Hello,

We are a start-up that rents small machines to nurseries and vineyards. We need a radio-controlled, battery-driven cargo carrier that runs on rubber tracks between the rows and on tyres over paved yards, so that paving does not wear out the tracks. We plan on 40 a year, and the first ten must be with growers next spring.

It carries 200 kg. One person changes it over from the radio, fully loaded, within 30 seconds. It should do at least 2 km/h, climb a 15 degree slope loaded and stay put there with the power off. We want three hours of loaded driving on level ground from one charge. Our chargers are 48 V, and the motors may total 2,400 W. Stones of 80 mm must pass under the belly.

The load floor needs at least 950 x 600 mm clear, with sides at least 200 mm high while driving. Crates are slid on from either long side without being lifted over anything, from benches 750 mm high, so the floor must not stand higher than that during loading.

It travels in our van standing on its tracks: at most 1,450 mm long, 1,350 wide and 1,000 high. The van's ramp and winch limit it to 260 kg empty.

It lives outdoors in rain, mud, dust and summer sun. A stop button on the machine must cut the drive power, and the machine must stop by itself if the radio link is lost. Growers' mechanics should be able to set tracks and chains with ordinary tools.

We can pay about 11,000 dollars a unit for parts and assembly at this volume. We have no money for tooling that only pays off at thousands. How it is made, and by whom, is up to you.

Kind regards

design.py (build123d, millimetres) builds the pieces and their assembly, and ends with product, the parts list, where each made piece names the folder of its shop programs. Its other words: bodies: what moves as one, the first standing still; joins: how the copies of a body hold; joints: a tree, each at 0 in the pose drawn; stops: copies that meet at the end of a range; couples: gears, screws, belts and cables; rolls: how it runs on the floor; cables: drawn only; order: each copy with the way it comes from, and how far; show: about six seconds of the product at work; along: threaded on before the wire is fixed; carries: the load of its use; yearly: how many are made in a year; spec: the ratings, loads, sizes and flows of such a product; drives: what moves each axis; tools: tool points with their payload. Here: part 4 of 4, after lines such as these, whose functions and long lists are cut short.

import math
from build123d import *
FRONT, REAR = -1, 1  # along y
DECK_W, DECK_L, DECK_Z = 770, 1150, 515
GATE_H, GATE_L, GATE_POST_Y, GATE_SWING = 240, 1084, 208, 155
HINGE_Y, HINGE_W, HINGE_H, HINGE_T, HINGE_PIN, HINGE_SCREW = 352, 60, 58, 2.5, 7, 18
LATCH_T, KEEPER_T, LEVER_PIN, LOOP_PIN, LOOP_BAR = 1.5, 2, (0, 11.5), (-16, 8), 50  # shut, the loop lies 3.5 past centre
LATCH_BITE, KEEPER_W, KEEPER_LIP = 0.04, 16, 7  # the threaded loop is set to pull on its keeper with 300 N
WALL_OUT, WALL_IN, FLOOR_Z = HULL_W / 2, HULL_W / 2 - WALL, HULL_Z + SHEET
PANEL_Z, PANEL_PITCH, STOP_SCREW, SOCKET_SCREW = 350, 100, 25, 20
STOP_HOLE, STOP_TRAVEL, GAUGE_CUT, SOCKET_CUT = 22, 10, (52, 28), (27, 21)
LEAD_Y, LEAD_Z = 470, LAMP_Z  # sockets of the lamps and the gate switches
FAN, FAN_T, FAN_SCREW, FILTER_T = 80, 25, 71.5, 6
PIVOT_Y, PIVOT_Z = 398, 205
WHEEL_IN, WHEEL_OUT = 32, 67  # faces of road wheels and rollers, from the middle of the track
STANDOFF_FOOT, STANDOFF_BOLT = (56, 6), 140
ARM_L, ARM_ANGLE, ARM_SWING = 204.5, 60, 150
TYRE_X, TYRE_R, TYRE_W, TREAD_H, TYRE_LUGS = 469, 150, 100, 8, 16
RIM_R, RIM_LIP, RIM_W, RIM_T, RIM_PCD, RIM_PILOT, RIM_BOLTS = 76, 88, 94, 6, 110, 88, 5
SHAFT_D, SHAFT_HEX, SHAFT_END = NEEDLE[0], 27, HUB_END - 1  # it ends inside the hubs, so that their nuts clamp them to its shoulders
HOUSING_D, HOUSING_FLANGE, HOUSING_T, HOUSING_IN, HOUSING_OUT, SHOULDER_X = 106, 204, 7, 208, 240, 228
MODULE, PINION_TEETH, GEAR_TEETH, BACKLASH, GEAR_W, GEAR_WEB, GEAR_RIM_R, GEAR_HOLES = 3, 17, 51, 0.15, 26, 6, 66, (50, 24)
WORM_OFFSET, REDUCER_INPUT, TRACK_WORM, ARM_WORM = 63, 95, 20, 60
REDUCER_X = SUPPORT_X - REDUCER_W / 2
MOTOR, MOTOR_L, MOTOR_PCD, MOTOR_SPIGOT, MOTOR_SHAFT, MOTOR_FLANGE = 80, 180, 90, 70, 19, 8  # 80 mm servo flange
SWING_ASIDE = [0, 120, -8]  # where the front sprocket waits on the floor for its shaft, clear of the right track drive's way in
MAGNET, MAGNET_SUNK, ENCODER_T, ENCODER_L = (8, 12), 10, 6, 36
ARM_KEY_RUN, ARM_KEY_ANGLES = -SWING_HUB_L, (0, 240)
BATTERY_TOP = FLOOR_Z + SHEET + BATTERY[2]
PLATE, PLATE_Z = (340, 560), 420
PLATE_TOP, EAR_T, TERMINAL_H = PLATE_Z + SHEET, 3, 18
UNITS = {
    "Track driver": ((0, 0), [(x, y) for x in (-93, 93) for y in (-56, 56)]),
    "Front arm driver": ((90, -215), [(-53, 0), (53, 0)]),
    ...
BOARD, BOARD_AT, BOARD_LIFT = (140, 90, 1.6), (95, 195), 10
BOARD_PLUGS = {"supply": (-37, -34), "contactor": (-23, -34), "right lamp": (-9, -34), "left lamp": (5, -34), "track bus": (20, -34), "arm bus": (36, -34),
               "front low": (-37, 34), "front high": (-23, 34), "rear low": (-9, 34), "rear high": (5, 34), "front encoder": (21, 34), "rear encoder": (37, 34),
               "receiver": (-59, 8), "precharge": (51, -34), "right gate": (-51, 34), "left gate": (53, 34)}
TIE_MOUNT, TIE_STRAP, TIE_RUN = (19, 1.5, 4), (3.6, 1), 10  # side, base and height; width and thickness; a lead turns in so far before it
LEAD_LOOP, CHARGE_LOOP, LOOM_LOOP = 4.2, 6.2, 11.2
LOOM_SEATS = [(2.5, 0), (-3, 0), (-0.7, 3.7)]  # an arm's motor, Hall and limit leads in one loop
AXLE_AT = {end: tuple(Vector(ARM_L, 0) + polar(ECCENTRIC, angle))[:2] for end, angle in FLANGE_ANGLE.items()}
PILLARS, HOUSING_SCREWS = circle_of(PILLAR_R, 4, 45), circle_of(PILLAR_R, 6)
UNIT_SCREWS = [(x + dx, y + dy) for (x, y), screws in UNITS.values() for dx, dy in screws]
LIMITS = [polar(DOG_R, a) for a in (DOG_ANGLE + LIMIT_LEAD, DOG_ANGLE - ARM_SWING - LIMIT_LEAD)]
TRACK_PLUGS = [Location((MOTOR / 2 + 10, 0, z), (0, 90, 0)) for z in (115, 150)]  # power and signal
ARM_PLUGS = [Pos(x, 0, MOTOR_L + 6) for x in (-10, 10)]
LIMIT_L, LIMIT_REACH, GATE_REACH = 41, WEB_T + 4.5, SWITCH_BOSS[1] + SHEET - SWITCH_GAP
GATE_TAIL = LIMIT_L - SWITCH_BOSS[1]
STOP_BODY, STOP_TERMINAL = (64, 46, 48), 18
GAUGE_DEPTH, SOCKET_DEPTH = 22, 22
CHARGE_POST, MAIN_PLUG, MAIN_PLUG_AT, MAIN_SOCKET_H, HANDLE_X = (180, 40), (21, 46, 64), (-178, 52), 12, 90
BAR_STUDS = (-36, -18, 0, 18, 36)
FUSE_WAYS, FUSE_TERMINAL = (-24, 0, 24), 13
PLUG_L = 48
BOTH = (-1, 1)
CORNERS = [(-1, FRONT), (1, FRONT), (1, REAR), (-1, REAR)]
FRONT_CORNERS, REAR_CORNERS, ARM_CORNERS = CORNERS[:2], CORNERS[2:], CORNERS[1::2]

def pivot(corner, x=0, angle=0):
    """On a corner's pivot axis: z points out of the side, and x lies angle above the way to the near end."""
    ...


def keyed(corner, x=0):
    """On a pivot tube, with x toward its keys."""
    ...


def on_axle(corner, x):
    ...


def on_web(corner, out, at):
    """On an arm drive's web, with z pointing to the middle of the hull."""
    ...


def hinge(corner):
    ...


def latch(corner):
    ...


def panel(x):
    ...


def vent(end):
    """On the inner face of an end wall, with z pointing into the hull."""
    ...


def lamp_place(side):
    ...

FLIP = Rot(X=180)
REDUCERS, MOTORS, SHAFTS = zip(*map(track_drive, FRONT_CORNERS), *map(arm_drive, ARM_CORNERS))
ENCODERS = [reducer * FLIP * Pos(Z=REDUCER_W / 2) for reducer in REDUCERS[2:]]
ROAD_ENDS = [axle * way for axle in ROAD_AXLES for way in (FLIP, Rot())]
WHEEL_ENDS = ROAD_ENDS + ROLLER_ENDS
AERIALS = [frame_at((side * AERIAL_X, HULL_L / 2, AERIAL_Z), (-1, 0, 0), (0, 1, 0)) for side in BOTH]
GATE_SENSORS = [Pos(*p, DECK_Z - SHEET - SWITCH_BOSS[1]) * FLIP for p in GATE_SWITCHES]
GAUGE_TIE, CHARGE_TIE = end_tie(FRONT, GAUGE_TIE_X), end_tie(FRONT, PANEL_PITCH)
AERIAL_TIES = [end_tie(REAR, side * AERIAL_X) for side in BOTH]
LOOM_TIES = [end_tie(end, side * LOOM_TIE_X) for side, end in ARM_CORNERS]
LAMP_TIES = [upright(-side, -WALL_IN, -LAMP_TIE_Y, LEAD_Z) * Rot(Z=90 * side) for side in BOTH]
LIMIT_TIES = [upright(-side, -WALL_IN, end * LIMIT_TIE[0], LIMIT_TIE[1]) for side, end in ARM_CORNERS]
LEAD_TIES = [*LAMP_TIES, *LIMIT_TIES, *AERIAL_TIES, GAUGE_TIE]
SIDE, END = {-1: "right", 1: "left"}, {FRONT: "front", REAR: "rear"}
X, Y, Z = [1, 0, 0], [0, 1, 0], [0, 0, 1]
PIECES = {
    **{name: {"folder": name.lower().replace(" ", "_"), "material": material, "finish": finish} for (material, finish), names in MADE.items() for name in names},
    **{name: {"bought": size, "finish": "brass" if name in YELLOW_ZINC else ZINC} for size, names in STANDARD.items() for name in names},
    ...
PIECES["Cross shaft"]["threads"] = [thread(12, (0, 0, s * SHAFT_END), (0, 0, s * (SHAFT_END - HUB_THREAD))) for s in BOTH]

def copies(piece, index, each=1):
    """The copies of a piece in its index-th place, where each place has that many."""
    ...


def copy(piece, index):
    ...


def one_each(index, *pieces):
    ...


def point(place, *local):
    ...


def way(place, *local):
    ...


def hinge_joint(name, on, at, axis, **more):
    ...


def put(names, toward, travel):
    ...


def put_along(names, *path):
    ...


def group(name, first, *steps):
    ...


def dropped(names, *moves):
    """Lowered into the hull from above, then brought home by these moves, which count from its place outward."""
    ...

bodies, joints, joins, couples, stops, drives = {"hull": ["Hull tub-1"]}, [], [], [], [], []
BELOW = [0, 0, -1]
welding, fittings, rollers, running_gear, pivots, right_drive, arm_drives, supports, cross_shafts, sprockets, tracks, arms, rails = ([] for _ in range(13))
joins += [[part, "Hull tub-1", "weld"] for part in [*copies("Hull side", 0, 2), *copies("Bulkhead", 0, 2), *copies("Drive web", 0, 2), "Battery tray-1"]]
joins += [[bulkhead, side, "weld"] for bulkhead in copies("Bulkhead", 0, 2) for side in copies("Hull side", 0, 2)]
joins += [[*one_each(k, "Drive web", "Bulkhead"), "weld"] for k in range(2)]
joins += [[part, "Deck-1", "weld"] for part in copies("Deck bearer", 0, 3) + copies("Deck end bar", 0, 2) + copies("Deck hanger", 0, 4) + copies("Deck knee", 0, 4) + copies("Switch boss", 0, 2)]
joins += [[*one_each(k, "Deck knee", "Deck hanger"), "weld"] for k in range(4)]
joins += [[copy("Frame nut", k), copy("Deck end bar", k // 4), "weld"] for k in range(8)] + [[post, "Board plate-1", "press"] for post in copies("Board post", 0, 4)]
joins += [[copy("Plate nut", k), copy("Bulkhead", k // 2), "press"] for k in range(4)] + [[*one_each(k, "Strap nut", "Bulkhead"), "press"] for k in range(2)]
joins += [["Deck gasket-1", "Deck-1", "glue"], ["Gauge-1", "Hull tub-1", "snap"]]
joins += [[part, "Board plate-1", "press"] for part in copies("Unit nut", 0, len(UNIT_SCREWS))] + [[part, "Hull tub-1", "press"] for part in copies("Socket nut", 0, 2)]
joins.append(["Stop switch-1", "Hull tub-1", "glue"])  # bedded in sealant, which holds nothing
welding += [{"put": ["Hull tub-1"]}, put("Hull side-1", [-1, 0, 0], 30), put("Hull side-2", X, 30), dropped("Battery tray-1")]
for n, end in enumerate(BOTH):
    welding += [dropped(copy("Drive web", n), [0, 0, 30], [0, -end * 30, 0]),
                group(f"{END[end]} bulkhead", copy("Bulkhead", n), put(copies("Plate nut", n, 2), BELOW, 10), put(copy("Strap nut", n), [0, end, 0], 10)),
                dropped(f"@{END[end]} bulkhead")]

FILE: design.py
fittings += [dropped(["Stop switch-1", "Stop plunger-1"], [0, 60, 0]), put(copies("Switch screw", 0, 2), [0, -1, 0], 20), put("Stop knob-1", [0, -1, 0], 20),
             put(["Gauge gasket-1", "Socket gasket-1"], [0, -1, 0], 10), put("Gauge-1", [0, -1, 0], 30),
             dropped(copies("Socket nut", 0, 2), [0, 30, 0]), put(["Charge socket-1", "Socket cap-1"], [0, -1, 0], 30), put(copies("Socket screw", 0, 2), [0, -1, 0], 15)]
bodies["stop button"] = ["Stop plunger-1", "Stop knob-1"]
joints.append({"name": "stop button", "type": "slide", "on": "hull", "moves": "stop button", "at": point(panel(-PANEL_PITCH)), "axis": Y, "range": [0, STOP_TRAVEL],
               "holds_by": ["Stop plunger-1", "Stop switch-1"]})
stops += [{"joint": "stop button", "at": end, "between": ["Stop plunger-1", "Stop switch-1"]} for end in (0, STOP_TRAVEL)]


def track_wheel_steps(k, name, wheel, side):
    """Sets up the k-th road wheel or roller on its two bearings; gives the steps that build it on the bench and slide it on."""
    front, behind, toward = one_each(k, "Roller inner ring", "Roller outer ring"), one_each(k, "Back inner ring", "Back outer ring"), way(WHEEL_ENDS[k], 0, 0, 1)
    away = [-v for v in toward]
    bodies[name] = [wheel, front[1], behind[1]]
    joints.append(hinge_joint(name, "hull", point(WHEEL_ENDS[k], 0, 0, WHEEL_OUT), X))
    joins.extend([pair[1], wheel, "press"] for pair in (front, behind))
    couples.append({"follows": name, "drive": f"{SIDE[side]} track", "between": [wheel, copy("Front sprocket", side > 0)], "belt": copy("Track", side > 0)})
    return [group(name, wheel, put(front, toward, 25), put(copy("Bearing spacer", k), away, 20), put(behind, away, 15)),
            put(f"@{name}", toward if k < len(ROAD_ENDS) else [side, 0, 0], 160)]


# Tracks, road wheels, gates and end frames
for n, side in enumerate(BOTH):
    out, back = [side, 0, 0], [-side, 0, 0]
    welding.append(dropped(copies("Deck cleat", n, 3)))
    joins += [[cleat, copy("Hull side", n), "weld"] for cleat in copies("Deck cleat", n, 3)]
    joins += [[standoff, copy("Hull side", n), "glue"] for standoff in copies("Standoff", n, 4)]  # bedded in sealant, which holds nothing
    fittings += [put(one_each(n, "Lamp socket", "Gate socket"), out, 20), put(copy("Aerial", n), Y, 15), dropped(copy("Aerial nut", n), [0, -30, 0])]
    running_gear += [dropped(copies("Wall washer", n, 4), [-side * 30, 0, 0]), dropped(copies("Standoff screw", n, 4), [-side * (STANDOFF_BOLT + 30), 0, 0]),
                     put(copies("Standoff", n, 4), out, STANDOFF_BOLT)]
    frame_steps, outer_wheels = [], []
    for k in range(8 * n, 8 * n + 8):
        toward = out if k % 2 else back
        (outer_wheels if k % 2 else frame_steps).extend([put(copy("Road spacer", k), toward, 90), *track_wheel_steps(k, f"road wheel {k + 1}", copy("Road wheel", k), side),
                                                         put(copy("Bearing cap", k), toward, 30), put(copy("Axle nut", k), toward, 25)])
    running_gear += [group(f"{SIDE[side]} frame", copy("Track frame", n), put(copies("Road axle", n, 4), out, 100), *frame_steps), put(f"@{SIDE[side]} frame", out, 150),
                     put(copies("Standoff washer", n, 4), out, 30), put(copies("Standoff nut", n, 4), out, 30)]
    tracks += [{"put": [copy("Track", n)], "in_place": "wound"}, *outer_wheels]  # an endless belt, flexed on from the side over the lowered rollers

    name, posts, (bottom, top) = f"{SIDE[side]} gate", copies("Gate post", n, 4), one_each(n, "Gate bottom rail", "Gate top rail")
    bodies[name] = [bottom, top, *posts]
    joins += [[post, rail, "weld"] for post in posts for rail in (bottom, top)]
    latches = {f"{END[end]} {SIDE[side]} {part}": angle for end in BOTH for part, angle in (("loop", 100), ("latch", 90))}
    joints.append(hinge_joint(name, "hull", point(hinge((side, 1)), 0, 0, HINGE_PIN), [0, side, 0], range=[0, GATE_SWING],
                              after={**latches, "front arms": ARM_SWING, "rear arms": ARM_SWING}, holds_by=one_each(n, "Hinge leaf", "Hinge base")))
    stops += [{"joint": name, "at": 0, "between": [bottom, "Deck-1"]}, {"joint": name, "at": GATE_SWING, "between": one_each(n, "Hinge leaf", "Hinge base")}]

    name, uprights, diagonals, posts = f"{END[side]} frame", copies("Frame upright", n, 2), copies("Frame diagonal", n, 2), copies("Frame post", n, 2)
    low, high = one_each(n, "Frame bottom rail", "Frame top rail")
    joins += [[a, b, "weld"] for upright, diagonal, post in zip(uprights, diagonals, posts)
              for a, b in ((upright, low), (diagonal, upright), (diagonal, high), (post, low), (post, high))]
    joins += [[part, low, "weld"] for part in copies("Frame sleeve", n, 4)]
    rails += [group(name, low, put(copies("Frame sleeve", n, 4), BELOW, 35), put(uprights, Y, 40), put(posts, Y, 40), put(diagonals, Y, 40), put(high, Y, 40)),
              put(f"@{name}", Z, 30), put(copies("Frame washer", n, 4), Z, 10), put(copies("Frame bolt", n, 4), Z, 70),
              group(f"{SIDE[side]} gate", bottom, put(copies("Gate post", n, 4), Z, 20), put(top, Z, 20)), put(f"@{SIDE[side]} gate", out, 40)]


def worm_drive(k, kind, joint, ratio, shaft, rating):
    """Sets up the k-th motor with its worm reducer, which turns joint through shaft; gives the first copies and the steps that build it on the bench."""
    case, worm_wheel, worm, stator, rotor = one_each(k % 2, *[f"{kind} {part}" for part in ("reducer", "worm wheel", "worm", "motor", "rotor")])
    key, clip, to_motor = *one_each(k, "Reducer key", "Reducer circlip"), way(MOTORS[k], 0, 0, 1)
    bodies[f"{joint} shaft"], bodies[f"{joint} rotor"] = [shaft, key, clip, worm_wheel], [rotor, worm]
    joints.extend([hinge_joint(f"{joint} shaft", "hull", point(REDUCERS[k]), X), hinge_joint(f"{joint} rotor", "hull", point(MOTORS[k]), Y)])
    couples.append({"follows": f"{joint} rotor", "drive": f"{joint} shaft", "ratio": ratio, "between": [worm, worm_wheel], "unit": True})
    drives.append({"joint": joint, "by": [stator, rotor], **rating, "brake": True})
    return [[case, worm_wheel, worm], group(f"{joint} shaft", shaft, put(key, way(SHAFTS[k], 1, 0, 0), 10)), put(f"@{joint} shaft", way(SHAFTS[k], 0, 0, 1), 130),
            put(clip, way(SHAFTS[k], 0, 0, -1), 10), put([stator, rotor], to_motor, 45), put(copies("Motor screw", k, 4), to_motor, 200)]


# The four corners
for k, corner in enumerate(CORNERS):
    (side, end), n = corner, k % 2
    out, back, place, kind = [side, 0, 0], [-side, 0, 0], f"{END[end]} {SIDE[side]}", END[end].title()
    track, arm, wheel, roller = f"{SIDE[side]} track", f"{END[end]} arms", f"{place} wheel", f"{place} roller"
    tube_joint, (belt, driver) = track if end == FRONT else f"{place} pivot", one_each(side > 0, "Track", "Front sprocket")
    key_way = way(keyed(corner), 1, 0, 0)

    # Twin upper roller: the jack screw lifts it along its rail, and the nut on its end clamps it there
    wall, wheels = copy("Hull side", side > 0), [track_wheel_steps(16 + 2 * k + i, f"{roller} {i + 1}", copy("Upper roller", 2 * k + i), side) for i in (0, 1)]
    joins += [[copy(part, k), wall, "weld"] for part in ("Jack block", "Roller rail")] + [[part, wall, "press"] for part in [copy("Hanger nut", k), *copies("Housing nut", k, 6)]]
    joins.append([copy("Wall housing", k), wall, "glue"])  # bedded in sealant, which holds nothing
    welding += [put(copy("Jack block", k), out, 20), put(copy("Roller rail", k), out, 20)]
    fittings += [dropped(copy("Hanger nut", k), [-side * 10, 0, 0]), dropped(copies("Housing nut", k, 6), [-side * 10, 0, 0]),
                 group(f"{place} jack", copy("Jack screw", k), put(copy("Jack nut", k), Z, 100)), put(f"@{place} jack", BELOW, 70)]
    rollers += [put(copy("Slide nut", k), Z, 130), put(copy("Roller screw", k), out, 20), put(copy("Roller axle", k), out, 180), *wheels[0], put(copy("Roller spacer", k), out, 130)]
    tracks += [*wheels[1], put(copy("Bearing cap", 16 + k), out, 30), put(copy("Axle nut", 16 + k), out, 25)]

    # Pivot tube with its end wheel
    filler = one_each(n, "Track gear", "Gear key") if end == FRONT else [copy("Pivot sleeve", n)]
    sprocket, chain_wheel, chain = one_each(n, f"{kind} sprocket", f"{kind} chain wheel", f"{kind} chain")
    discs, clips, needles = copies(f"{kind} disc", n, 2), copies("Tube circlip", k, 2), copies("Needle bearing", k, 2)
    plate = copy("Drive plate" if end == FRONT else "Support plate", n)
    bodies[tube_joint] = [*one_each(k, "Pivot tube", "Wall inner ring", "Support inner ring", "Arm inner ring", "Track key", "Arm spacer", "Chain set screw"),
                          sprocket, chain_wheel, *discs, *clips, *needles, *filler]
    joints.append(hinge_joint(tube_joint, "hull", point(pivot(corner, SHOULDER_X)), X))
    joins += [[*one_each(k, part, "Wall housing"), "press"] for part in ("Wall outer ring", "Shaft seal")]
    joins += [[copy("Support outer ring", k), plate, "press"], *[[needle, copy("Pivot tube", k), "press"] for needle in needles]]
    joins += [[*one_each(k, f"{part} inner ring", "Pivot tube"), "press"] for part in ("Wall", "Support", "Arm")]
    pivots += [group(f"{place} tube", copy("Pivot tube", k), put(needles[0], back, 30), put(needles[1], out, 30)),
               group(f"{place} housing", copy("Wall housing", k), put(one_each(k, "Wall inner ring", "Wall outer ring"), back, 30), put(copy("Shaft seal", k), out, 15),
                     put(f"@{place} tube", out, 120)), put(f"@{place} housing", out, 100), put(copies("Housing screw", k, 6), out, 25),
               *[dropped(key, [12 * v for v in key_way]) for key in filler[1:]], dropped(filler[0], [-side * 80, 0, 0], [0, -end * 10, 0]),
               dropped(one_each(k, "Support inner ring", "Support outer ring"), [-side * 30, 0, 0])]
    sprockets += [put(copy("Track key", k), key_way, 12), put(discs[0], out, 290), put(sprocket, out, 230)]
    arms += [put(discs[1], out, 230), put(copy("Arm spacer", k), out, 190)]

    # Inner support; at the front it brings the track's motor, worm reducer and pinion
    stage, room = (right_drive, {"aside": dict.fromkeys(one_each(0, "Swing sprocket", "Stop dog"), SWING_ASIDE)}) if corner == (-1, FRONT) else (supports, {})
    if end == FRONT:
        steps = worm_drive(n, "Track", track, TRACK_WORM, copy("Pinion shaft", n), {"rated": 150, "peak": 300, "speed": 300})
        couples.append({"follows": f"{track} shaft", "drive": track, "ratio": -GEAR_TEETH / PINION_TEETH, "between": one_each(n, "Pinion shaft", "Track gear")})
        stage.append(group(f"{place} drive", *steps, put(plate, out, 60), put(copies("Reducer screw", n, 4), out, 30)))
    else:
        couples.append({"follows": tube_joint, "drive": track, "between": [sprocket, driver], "belt": belt})
    stage += [*[dropped(pillar, [-side * 18, 0, 0], way(pivot(corner), math.copysign(27, u), 0, 0)) for pillar, (u, _) in zip(copies("Pillar", k, 4), PILLARS)],
                 dropped(f"@{place} drive" if end == FRONT else plate, [-side * 17.5, 0, 0], [0, 0, 20], [0, -end * 5, 0]) | room, put(clips[0], back, 6),
                 put(copies("Pillar screw", k, 4), out, 95)]

    # Arm and wheel
    flanges, axle_screws = one_each(k, "Mirrored axle flange", "Axle flange")[::side * end], [copies(part, k, 6) for part in ("Inner axle screw", "Axle screw")]
    rings, end_screws = [one_each(2 * k + i, "Wheel inner ring", "Wheel outer ring") for i in (0, 1)], copies("Axle end screw", k, 2)
    bodies.setdefault(arm, []).extend([
        *one_each(k, "Inner arm", "Arm outer ring", "Bearing retainer", "Outer arm", "Arm hub", "Thrust washer", "Hub stud", "Hub washer", "Hub nut", "Wheel axle"), chain,
        *copies("Retainer screw", k, 4), *copies("Hub screw", k, 6), *flanges, *axle_screws[0], *axle_screws[1], *end_screws, rings[0][0], rings[1][0]])
    bodies[wheel] = [*one_each(k, "Wheel hub", "Wheel sprocket", "Rim", "Tyre"), *copies("Sprocket screw", k, 6), rings[0][1], rings[1][1],
                     *[part for name in ("bolt", "washer", "nut") for part in copies(f"Wheel {name}", k, RIM_BOLTS)]]
    joints.append(hinge_joint(wheel, arm, point(on_axle(corner, TYRE_X)), X))
    joins += [[pair[1], copy("Wheel hub", k), "press"] for pair in rings]
    couples.append({"follows": wheel, "drive": tube_joint, "between": [copy("Wheel sprocket", k), chain_wheel], "belt": chain})  # an arm's swing turns it too
    arms += [group(f"{place} inner arm", copy("Inner arm", k), put(one_each(k, "Arm inner ring", "Arm outer ring"), out, 15), put(copy("Bearing retainer", k), out, 10),
                   put(copies("Retainer screw", k, 4), out, 20), put(flanges[0], out, 15), put(axle_screws[0], back, 30)),
             put(f"@{place} inner arm", out, 190), put(clips[1], out, 170),
             group(wheel, copy("Wheel hub", k), put(rings[0], back, 25), put(copy("Wheel axle", k), out, 150), put(rings[1], out, 50), put(one_each(k, "Rim", "Tyre"), out, 150),
                   put(copies("Wheel bolt", k, RIM_BOLTS), back, 70), put(copies("Wheel washer", k, RIM_BOLTS), out, 70), put(copies("Wheel nut", k, RIM_BOLTS), out, 70),
                   put(copy("Wheel sprocket", k), out, 20), put(copies("Sprocket screw", k, 6), out, 25)), put(f"@{wheel}", out, 60), put(end_screws[0], back, 35),
             put(chain_wheel, out, 70), put(copy("Chain set screw", k), [-v for v in key_way], 20),
             {"put": [chain], "in_place": "wound"}, put(copy("Thrust washer", k), out, 40),
             group(f"{place} outer arm", copy("Outer arm", k), put(flanges[1], back, 25), put(axle_screws[1], out, 25), put(copy("Arm hub", k), out, 30),
                   put(copies("Hub screw", k, 6), out, 25)), put(f"@{place} outer arm", out, 40), put(end_screws[1], out, 35),
             put(copy("Hub stud", k), out, 30), put(copy("Hub washer", k), out, 30), put(copy("Hub nut", k), out, 25)]

    # Hinge and latch of the gate
    name, lever, loop, frame = f"{SIDE[side]} gate", f"{place} latch", f"{place} loop", latch(corner)
    seats = {"Deck-1": copies("Hinge nut", k, 2), copy("Gate bottom rail", side > 0): copies("Hinge nut", 4 + k, 2),
             copy("Gate top rail", side > 0): copies("Latch nut", k, 4), copy("Frame upright", 2 * (end > 0) + (side > 0)): copies("Keeper nut", k, 2)}
    joins += [[part, seat, "crimp"] for seat, parts in seats.items() for part in parts]
    bodies[name] += [*one_each(k, "Hinge leaf", "Latch base"), *[c for part in ("screw", "nut") for c in copies(f"Hinge {part}", 4 + k, 2) + copies(f"Latch {part}", k, 4)]]
    bodies[lever], bodies[loop] = one_each(k, "Latch lever", "Latch grip"), [copy("Latch loop", k)]
    joints += [hinge_joint(lever, name, point(frame, LEVER_PIN[0], 0, LEVER_PIN[1]), way(frame, 0, 1, 0), range=[0, 90], after={loop: 100}),  # both open together
               hinge_joint(loop, lever, point(frame, LOOP_PIN[0], 0, LOOP_PIN[1]), way(frame, 0, -1, 0), slack=True)]
    stops.append({"joint": lever, "at": 0, "between": one_each(k, "Latch lever", "Latch base")})
    rails += [put(copy("Hanger shim", k), BELOW, 70), put(copy("Hanger screw", k), out, 25),
              put([part for parts in seats.values() for part in parts], out, 15), put(one_each(k, "Hinge base", "Hinge leaf"), out, 20),
              put(copies("Hinge screw", k, 2) + copies("Hinge screw", 4 + k, 2), out, 20), put(copy("Latch keeper", k), out, 20), put(copies("Keeper screw", k, 2), out, 20),
              put_along(one_each(k, "Latch base", "Latch lever", "Latch grip", "Latch loop"), [0, end * (KEEPER_LIP + 1), 0], [side * 20, 0, 0]), put(copies("Latch screw", k, 4), out, 25)]

# The two arm drives: motor, self-locking worm reducer and duplex chain to a cross shaft
for n, corner in enumerate(ARM_CORNERS):
    (side, end), arm, keys, set_screws = corner, f"{END[corner[1]]} arms", copies("Arm key", n, 2), copies("Swing set screw", n, 2)
    out, back = [side, 0, 0], [-side, 0, 0]
    shaft, sprocket, magnet = one_each(n, "Swing shaft", "Swing sprocket", "Encoder magnet")
    steps = worm_drive(2 + n, "Arm", arm, ARM_WORM, shaft, {"rated": 560, "peak": 650, "speed": 8.3})
    bodies[arm] += [sprocket, *one_each(n, "Cross shaft", "Stop dog"), *keys, *set_screws]
    bodies[f"{arm} shaft"].append(magnet)
    joints.append(hinge_joint(arm, "hull", point(pivot(corner)), [-end, 0, 0], range=[0, ARM_SWING]))
    couples.append({"follows": f"{arm} shaft", "drive": arm, "between": [shaft, sprocket], "belt": copy("Swing chain", n)})
    joins.append([magnet, shaft, "glue"])
    arm_drives += [dropped(copy("Step cam", n)), dropped(copy("Cam screw", n), [-side * 25, 0, 0]),
                   group(f"{arm} drive", *steps, put(magnet, out, 15), put(copy("Encoder", n), out, 15), put(copies("Encoder screw", n, 2), out, 40),
                         put(copy("Reducer shim", n), back, 50)), dropped(f"@{arm} drive"),
                   dropped(copies("Web washer", n, 4), [-side * 40, 0, 0]), dropped(copies("Web screw", n, 4), [-side * 40, 0, 0]),
                   dropped(copies("Limit switch", n, 2), [side * 20, 0, 0])]
    pivots += [group(f"{arm} sprocket", sprocket, put(copy("Stop dog", n), out, 20)), dropped(f"@{arm} sprocket")]
    cross_shafts.append(put(copy("Cross shaft", n), out, 2 * SHAFT_END))
    for key, set_screw_copy, angle in zip(keys, set_screws, ARM_KEY_ANGLES):
        seat = pivot(corner, 0, ARM_ANGLE) * Rot(Z=angle)
        cross_shafts += [dropped(key, [side * ARM_KEY_RUN, 0, 0], way(seat, 12, 0, 0), [0, -end * 120, 0], [0, 0, 75], [side * 90, 0, 0]), dropped(set_screw_copy, way(seat, 120, 0, 0))]
    cross_shafts.append({"put": [copy("Swing chain", n)], "in_place": "wound"})

# The tie mounts, each with the way from its wall into the hull
ties = {tie: way(place, *Z) for piece, places in (("Lead tie", LEAD_TIES), ("Loom tie", LOOM_TIES), ("Charge tie", [CHARGE_TIE]))
        for tie, place in zip(copies(piece, 0, len(places)), places)}
joins += [[tie, copy("Hull side", x < 0) if round(x) else "Hull tub-1", "glue"] for tie, (x, _, _) in ties.items()]

electrics = [
    *[dropped(copy("Air filter", n), [0, -end * 30, 0]) for n, end in enumerate(BOTH)], dropped("Fan-1", [0, -30, 0]),
    put(copies("Filter screw", 0, 4), [0, -1, 0], 20), put(copies("Fan screw", 0, 4), Y, 45),
    *[dropped(copies("Vent nut", n, 4), [0, -end * 25, 0]) for n, end in enumerate(BOTH)],
    *[dropped(tie, [30 * v for v in inward]) for tie, inward in ties.items()],
    dropped(["Battery-1", "Battery plug-1"]), dropped("Battery strap-1"), dropped("Strap screw-1", [0, 40, 0]), dropped("Strap screw-2", [0, -40, 0]),
    group("boards", "Board plate-1", put(copies("Board post", 0, 4) + copies("Unit nut", 0, len(UNIT_SCREWS)), BELOW, 15),
          put("Control board-1", Z, 10), put(copies("Board screw", 0, 4), Z, 10),
          put([*one_each(0, "Track driver", "Fuse holder", "Fuse block", "Contactor", "Precharge resistor", "Precharge relay", "Brake chopper", "Converter", "Receiver"),
               *copies("Arm driver", 0, 2), *copies("Bus bar", 0, 2)], Z, 20),
          put(copies("Unit screw", 0, len(UNIT_SCREWS)), Z, 50)), dropped("@boards"), dropped(copies("Plate screw", 0, 4)),
    *[group(f"{END[end]} end bar", copy("Deck end bar", n), put(copies("Frame nut", n, 4), BELOW, 35)) for n, end in enumerate(BOTH)],
    group("deck", "Deck-1", *[put_along(f"@{END[end]} end bar", [0, -end * 60, 0], [0, 0, -150]) for end in BOTH],
          put(copies("Deck bearer", 0, 3) + copies("Deck hanger", 0, 4), BELOW, 150), put(copies("Deck knee", 0, 4) + copies("Switch boss", 0, 2), BELOW, 150),
          put("Deck gasket-1", BELOW, 150), put(copies("Gate switch", 0, 2), BELOW, 150),
          *[put(one_each(n, "Lamp", "Lamp lens"), [0, -1, 0], 10) for n in range(2)], put_along(copies("Lamp screw", 0, 4), [0, 60, 0], [0, 0, -100])),
    put("@deck", Z, 160), *[put(one_each(n, "Lamp plug", "Gate plug"), [side, 0, 0], 12) for n, side in enumerate(BOTH)]]


def cable(d, finish, *corners):
    """A cable through corners, each rounded to three and a half diameters."""
    corners = [Vector(c) for c in corners]
    ways = [(b - a).normalized() for a, b in zip(corners, corners[1:])]
    through = [(corners[0], ways[0])]
    for corner, a, b in zip(corners[1:], ways, ways[1:]):
        reach = 3.5 * d * math.tan(math.radians(a.get_angle(b) / 2))
        through += [(corner - a * reach, a), (corner + b * reach, b)]
    through.append((corners[-1], ways[-1]))
    return {"d": d, "finish": finish, "through": [["hull", [round(v, 1) for v in at], [round(v, 3) for v in toward]] for at, toward in through]}


def terminal(name, dx, dy=0):
    x, y = UNITS[name][0]
    return x + dx, y + dy, PLATE_TOP + TERMINAL_H


def plug(name):
    x, y = BOARD_PLUGS[name]
    return BOARD_AT[0] + x, BOARD_AT[1] + y, PLATE_Z + BOARD_LIFT + BOARD[2]


def arch(d, finish, z, *corners):
    """A cable that rises to z from the last corner but one, and comes down on the last."""
    *way_there, start, end = corners
    return cable(d, finish, *way_there, start, (*start[:2], z), (*end[:2], z), end)


def lead(place, reach):
    """The corners of a lead that leaves place along its z."""
    return point(place), point(place, 0, 0, reach)


def tied(place, loop=LEAD_LOOP, across=0, lift=0):
    """The corner at which a lead turns into the tie at place, so far off the middle of its loop."""
    return point(place, across, -TIE_RUN, TIE_MOUNT[2] + loop / 2 + lift)


PLUS, MINUS, SIGNAL, POWER = "#c0281e rubber", "black rubber", "#8a8d91 rubber", "#e07a1e rubber"
SIDE_GAP = (PLATE[0] / 2 + WALL_IN) / 2  # between the board plate and the wall
battery_plus, battery_minus = [(MAIN_PLUG_AT[0], MAIN_PLUG_AT[1] + y, BATTERY_TOP + MAIN_SOCKET_H + MAIN_PLUG[2]) for y in (11, -11)]
battery_charge = (*CHARGE_POST, BATTERY_TOP + 12)
stop_in, stop_contact, stop_out = [point(panel(x - PANEL_PITCH), 0, STOP_BODY[1] / 2 + 8, -30) for x in (-STOP_TERMINAL, 0, STOP_TERMINAL)]
enable = terminal("Contactor", 7, 22)
switched, plus_bar, minus_bar = terminal("Contactor", -18, 18), *[[terminal(bar, x) for x in BAR_STUDS] for bar in ("Plus bar", "Minus bar")]

fuse_in, fuse_out = [[terminal("Fuse block", side * FUSE_TERMINAL, y) for y in FUSE_WAYS] for side in BOTH]

# Rails
#   The charging socket goes to the pack's own protected port.
#   48 V, 5 A: from behind the mushroom switch through the fuse block; converter, gauge, and the precharge resistor, which its relay lays across the contactor at start-up only.
#   12 V, 5 A: converter; fan, control board, lamps, encoders, limit and gate switches, the coils of contactor and precharge relay.
#   5 V, 0.5 A: regulator on the control board; processor, RS-485 driver, receiver.
# Drives
#   Track motors, 25 A rated and 50 A peak: the dual driver; 3 x 4 mm2 with the brake pair, and a Hall cable each.
#   Arm motors, 5 A rated, limited to 6 A for the reducers' sake: a driver each, behind a 15 A fuse on 2.5 mm2; 3 x 1 mm2 with the brake pair, and a Hall cable each.
#   The drivers and both arm encoders hang on the control board's RS-485 bus; the four limit switches have an input each.
#   Each gate switch has an input too: while a gate is open, tracks and arms stay still.
# Stop: the mushroom switch cuts all 48 V, and its auxiliary contact the contactor's coil; loss of radio drops the contactor too.
#   The contactor's auxiliary contact then opens the enable line of all three drivers, and the four spring brakes close.
#   Until they hold, the chopper across the bus bars takes what the motors return.
# Air: the fan draws it in behind the rear fascia, and it passes over the drivers and leaves behind the front one.
cables = [
    arch(8.5, PLUS, 474, battery_plus, terminal("Fuse holder", 0, 32)), arch(8.5, PLUS, 476, stop_in, terminal("Fuse holder", 0, -32)), arch(8.5, PLUS, 486, stop_out, switched),
    arch(8.5, PLUS, 472, terminal("Contactor", 18, 18), plus_bar[2]), arch(8.5, PLUS, 472, plus_bar[4], terminal("Track driver", -24, -55)),
    arch(8.5, MINUS, 484, battery_minus, minus_bar[4]), arch(8.5, MINUS, 472, minus_bar[0], terminal("Track driver", 24, -55)),
    arch(5, PLUS, 484, switched, fuse_in[0]), arch(2, PLUS, 463, fuse_out[0], terminal("Precharge relay", -7, 14)),
    arch(2, PLUS, 456, terminal("Precharge relay", 7, 14), terminal("Precharge resistor", -22)), arch(2, PLUS, 452, terminal("Precharge resistor", 22), plus_bar[1]),
    arch(3.5, SIGNAL, 479, terminal("Precharge relay", 0, -14), plug("precharge")),
    arch(4, PLUS, 458, plus_bar[3], terminal("Brake chopper", -12, 43)), arch(4, MINUS, 458, minus_bar[1], terminal("Brake chopper", 12, 43)),
    arch(3.5, SIGNAL, 470, stop_contact, terminal("Contactor", -7, 22)), arch(2.5, SIGNAL, 465, enable, terminal("Track driver", 0, -55)),
    arch(2.5, PLUS, 460, fuse_out[0], terminal("Converter", -27, -19)), arch(2.5, MINUS, 460, minus_bar[1], terminal("Converter", -15, -19)),
    arch(4, MINUS, 457, terminal("Converter", 21, -19), plug("supply")), arch(3.5, SIGNAL, 476, terminal("Contactor", 0, 18), plug("contactor")),
    arch(2, PLUS, 474, *lead(panel(-10) * FLIP * Pos(Z=GAUGE_DEPTH), 10), tied(GAUGE_TIE, across=-1), fuse_out[0]),
    arch(2, MINUS, 462, *lead(panel(10) * FLIP * Pos(Z=GAUGE_DEPTH), 10), tied(GAUGE_TIE, across=1), minus_bar[1]),
    arch(6, MINUS, 487, *lead(panel(PANEL_PITCH) * FLIP * Pos(Z=SOCKET_DEPTH), 24), point(panel(PANEL_PITCH), 0, 30, -SOCKET_DEPTH - 24), tied(CHARGE_TIE, CHARGE_LOOP), battery_charge),
    arch(4, SIGNAL, 457, terminal("Receiver", 15), plug("receiver")), arch(4, SIGNAL, 462, terminal("Track driver", 0, 55), plug("track bus")),
    arch(4, MINUS, 484, *lead(vent(REAR) * Location((-FAN / 2, 0, FILTER_T + FAN_T / 2), (0, -90, 0)), 18), terminal("Converter", 9, -19)),
]
for n, side in enumerate(BOTH):
    power, hall = (lead(MOTORS[n] * place, SIDE_GAP - REDUCER_X - MOTOR / 2 - 10) for place in TRACK_PLUGS)
    lamp, sensor, aerial = point(lamp_place(side)), point(GATE_SENSORS[n], 0, 0, GATE_TAIL), lead(AERIALS[n] * FLIP * Pos(Z=11), 20)
    cables += [arch(10, POWER, 480, *power, terminal("Track driver", 74 * side, -20)), arch(5, SIGNAL, 464, *hall, terminal("Track driver", 74 * side, 20)),
               cable(5, MINUS, lamp, (lamp[0], -LEAD_Y, LEAD_Z), (side * (WALL_OUT + PLUG_L), -LEAD_Y, LEAD_Z)),
               cable(3.5, SIGNAL, sensor, (sensor[0], LEAD_Y, LEAD_Z), (side * (WALL_OUT + PLUG_L), LEAD_Y, LEAD_Z)),
               arch(2.5, MINUS, LEAD_Z, *aerial, tied(AERIAL_TIES[n]), terminal("Receiver", 4 * side - 10))]
    for end, finish, (x, y, z) in ((FRONT, MINUS, plug(f"{SIDE[side]} lamp")), (REAR, SIGNAL, plug(f"{SIDE[side]} gate"))):
        run = [(side * (WALL_OUT - inward), end * LEAD_Y, LEAD_Z) for inward in (8, 25)] + ([tied(LAMP_TIES[n])] if end == FRONT else [])
        cables.append(cable(4, finish, *run, (run[-1][0], y, LEAD_Z), (x, y, LEAD_Z), (x, y, z)))
for n, corner in enumerate(ARM_CORNERS):
    (side, end), driver = corner, f"{END[corner[1]].title()} arm driver"
    low, high = (lead(on_web(corner, LIMIT_L, at) * FLIP, 20) for at in LIMITS[::-1])
    power, hall, limit = (tied(LOOM_TIES[n], LOOM_LOOP, *seat) for seat in LOOM_SEATS)
    cables += [arch(5, PLUS, 472, plus_bar[3 - 3 * n], fuse_in[1 + n]), arch(4, PLUS, 467, fuse_out[1 + n], terminal(driver, -30, -29 * end)),
               arch(4, MINUS, 470, minus_bar[2 + n], terminal(driver, -15, -29 * end)),
               arch(4, SIGNAL, 473, terminal(driver, 25, -29 * end), plug("arm bus")), arch(2.5, SIGNAL, 469, enable, terminal(driver, 35, -29 * end)),
               arch(6, POWER, 466, *lead(MOTORS[2 + n] * ARM_PLUGS[0], 21.5), power, terminal(driver, -20 * side, 29 * end)),
               arch(5, SIGNAL, 464, *lead(MOTORS[2 + n] * ARM_PLUGS[1], 18), hall, terminal(driver, 10 * side, 29 * end)),
               arch(4, SIGNAL, 483, *lead(ENCODERS[n] * Pos(Z=ENCODER_L), 15), plug(f"{END[end]} encoder")),
               arch(3.5, SIGNAL, 478, *low, (low[1][0], end * (PIVOT_Y + 85), low[1][2]), limit, plug(f"{END[end]} low")),
               arch(3.5, SIGNAL, 480, *high, tied(LIMIT_TIES[n]), plug(f"{END[end]} high"))]

TOUCH_DOWN = {f"{END[end]} arms": int(ARM_ANGLE + math.degrees(math.atan2(v, u) + math.asin((PIVOT_Z - TYRE_R - 1) / math.hypot(u, v))))
              for end, (u, v) in AXLE_AT.items()}  # beyond it the tyres lift the carrier
product = {
    "name": "Wheel-track cargo carrier",
    "yearly": 40,
    "pieces": PIECES,
    "bodies": bodies,
    "joins": joins,
    "joints": joints,
    "stops": stops,
    "couples": couples,
    "drives": drives,
    "tools": [{"on": "Deck-1", "at": [0, 0, DECK_Z], "payload_kg": 200}],
    "carries": [{"on": ["Deck-1"], "newtons": 2000}],
    "cables": cables,
    "order": welding + fittings + rollers + running_gear + pivots + right_drive + arm_drives + supports + cross_shafts + sprockets + tracks + arms + electrics + rails,
    "rolls": {"along": [0, -1, 0], "wheels": [[f"road wheel {k}", f"Road wheel-{k}"] for k in (4, 12)], "driven_by": "road wheel 4"},
    "show": [{"light": True, "seconds": 0.4},
             {"move": {"left track": 450, "right track": 450}, "seconds": 1.6},
             {"move": TOUCH_DOWN, "seconds": 1.2},
             {"move": {"left track": 180, "right track": 180}, "seconds": 1.2},
             *[{"move": {f"{end} left {part}": angle for end in END.values() for part, angle in zip(("latch", "loop"), angles)}, "seconds": 0.3}
               for angles in ((45, 32.5), (90, 72))],
             {"move": {"left gate": 140}, "seconds": 1.1}],
    "spec": {"grams": 200000,
             "size": [1182, 1302, 905], "volts": 48, "watts": 2400},
}
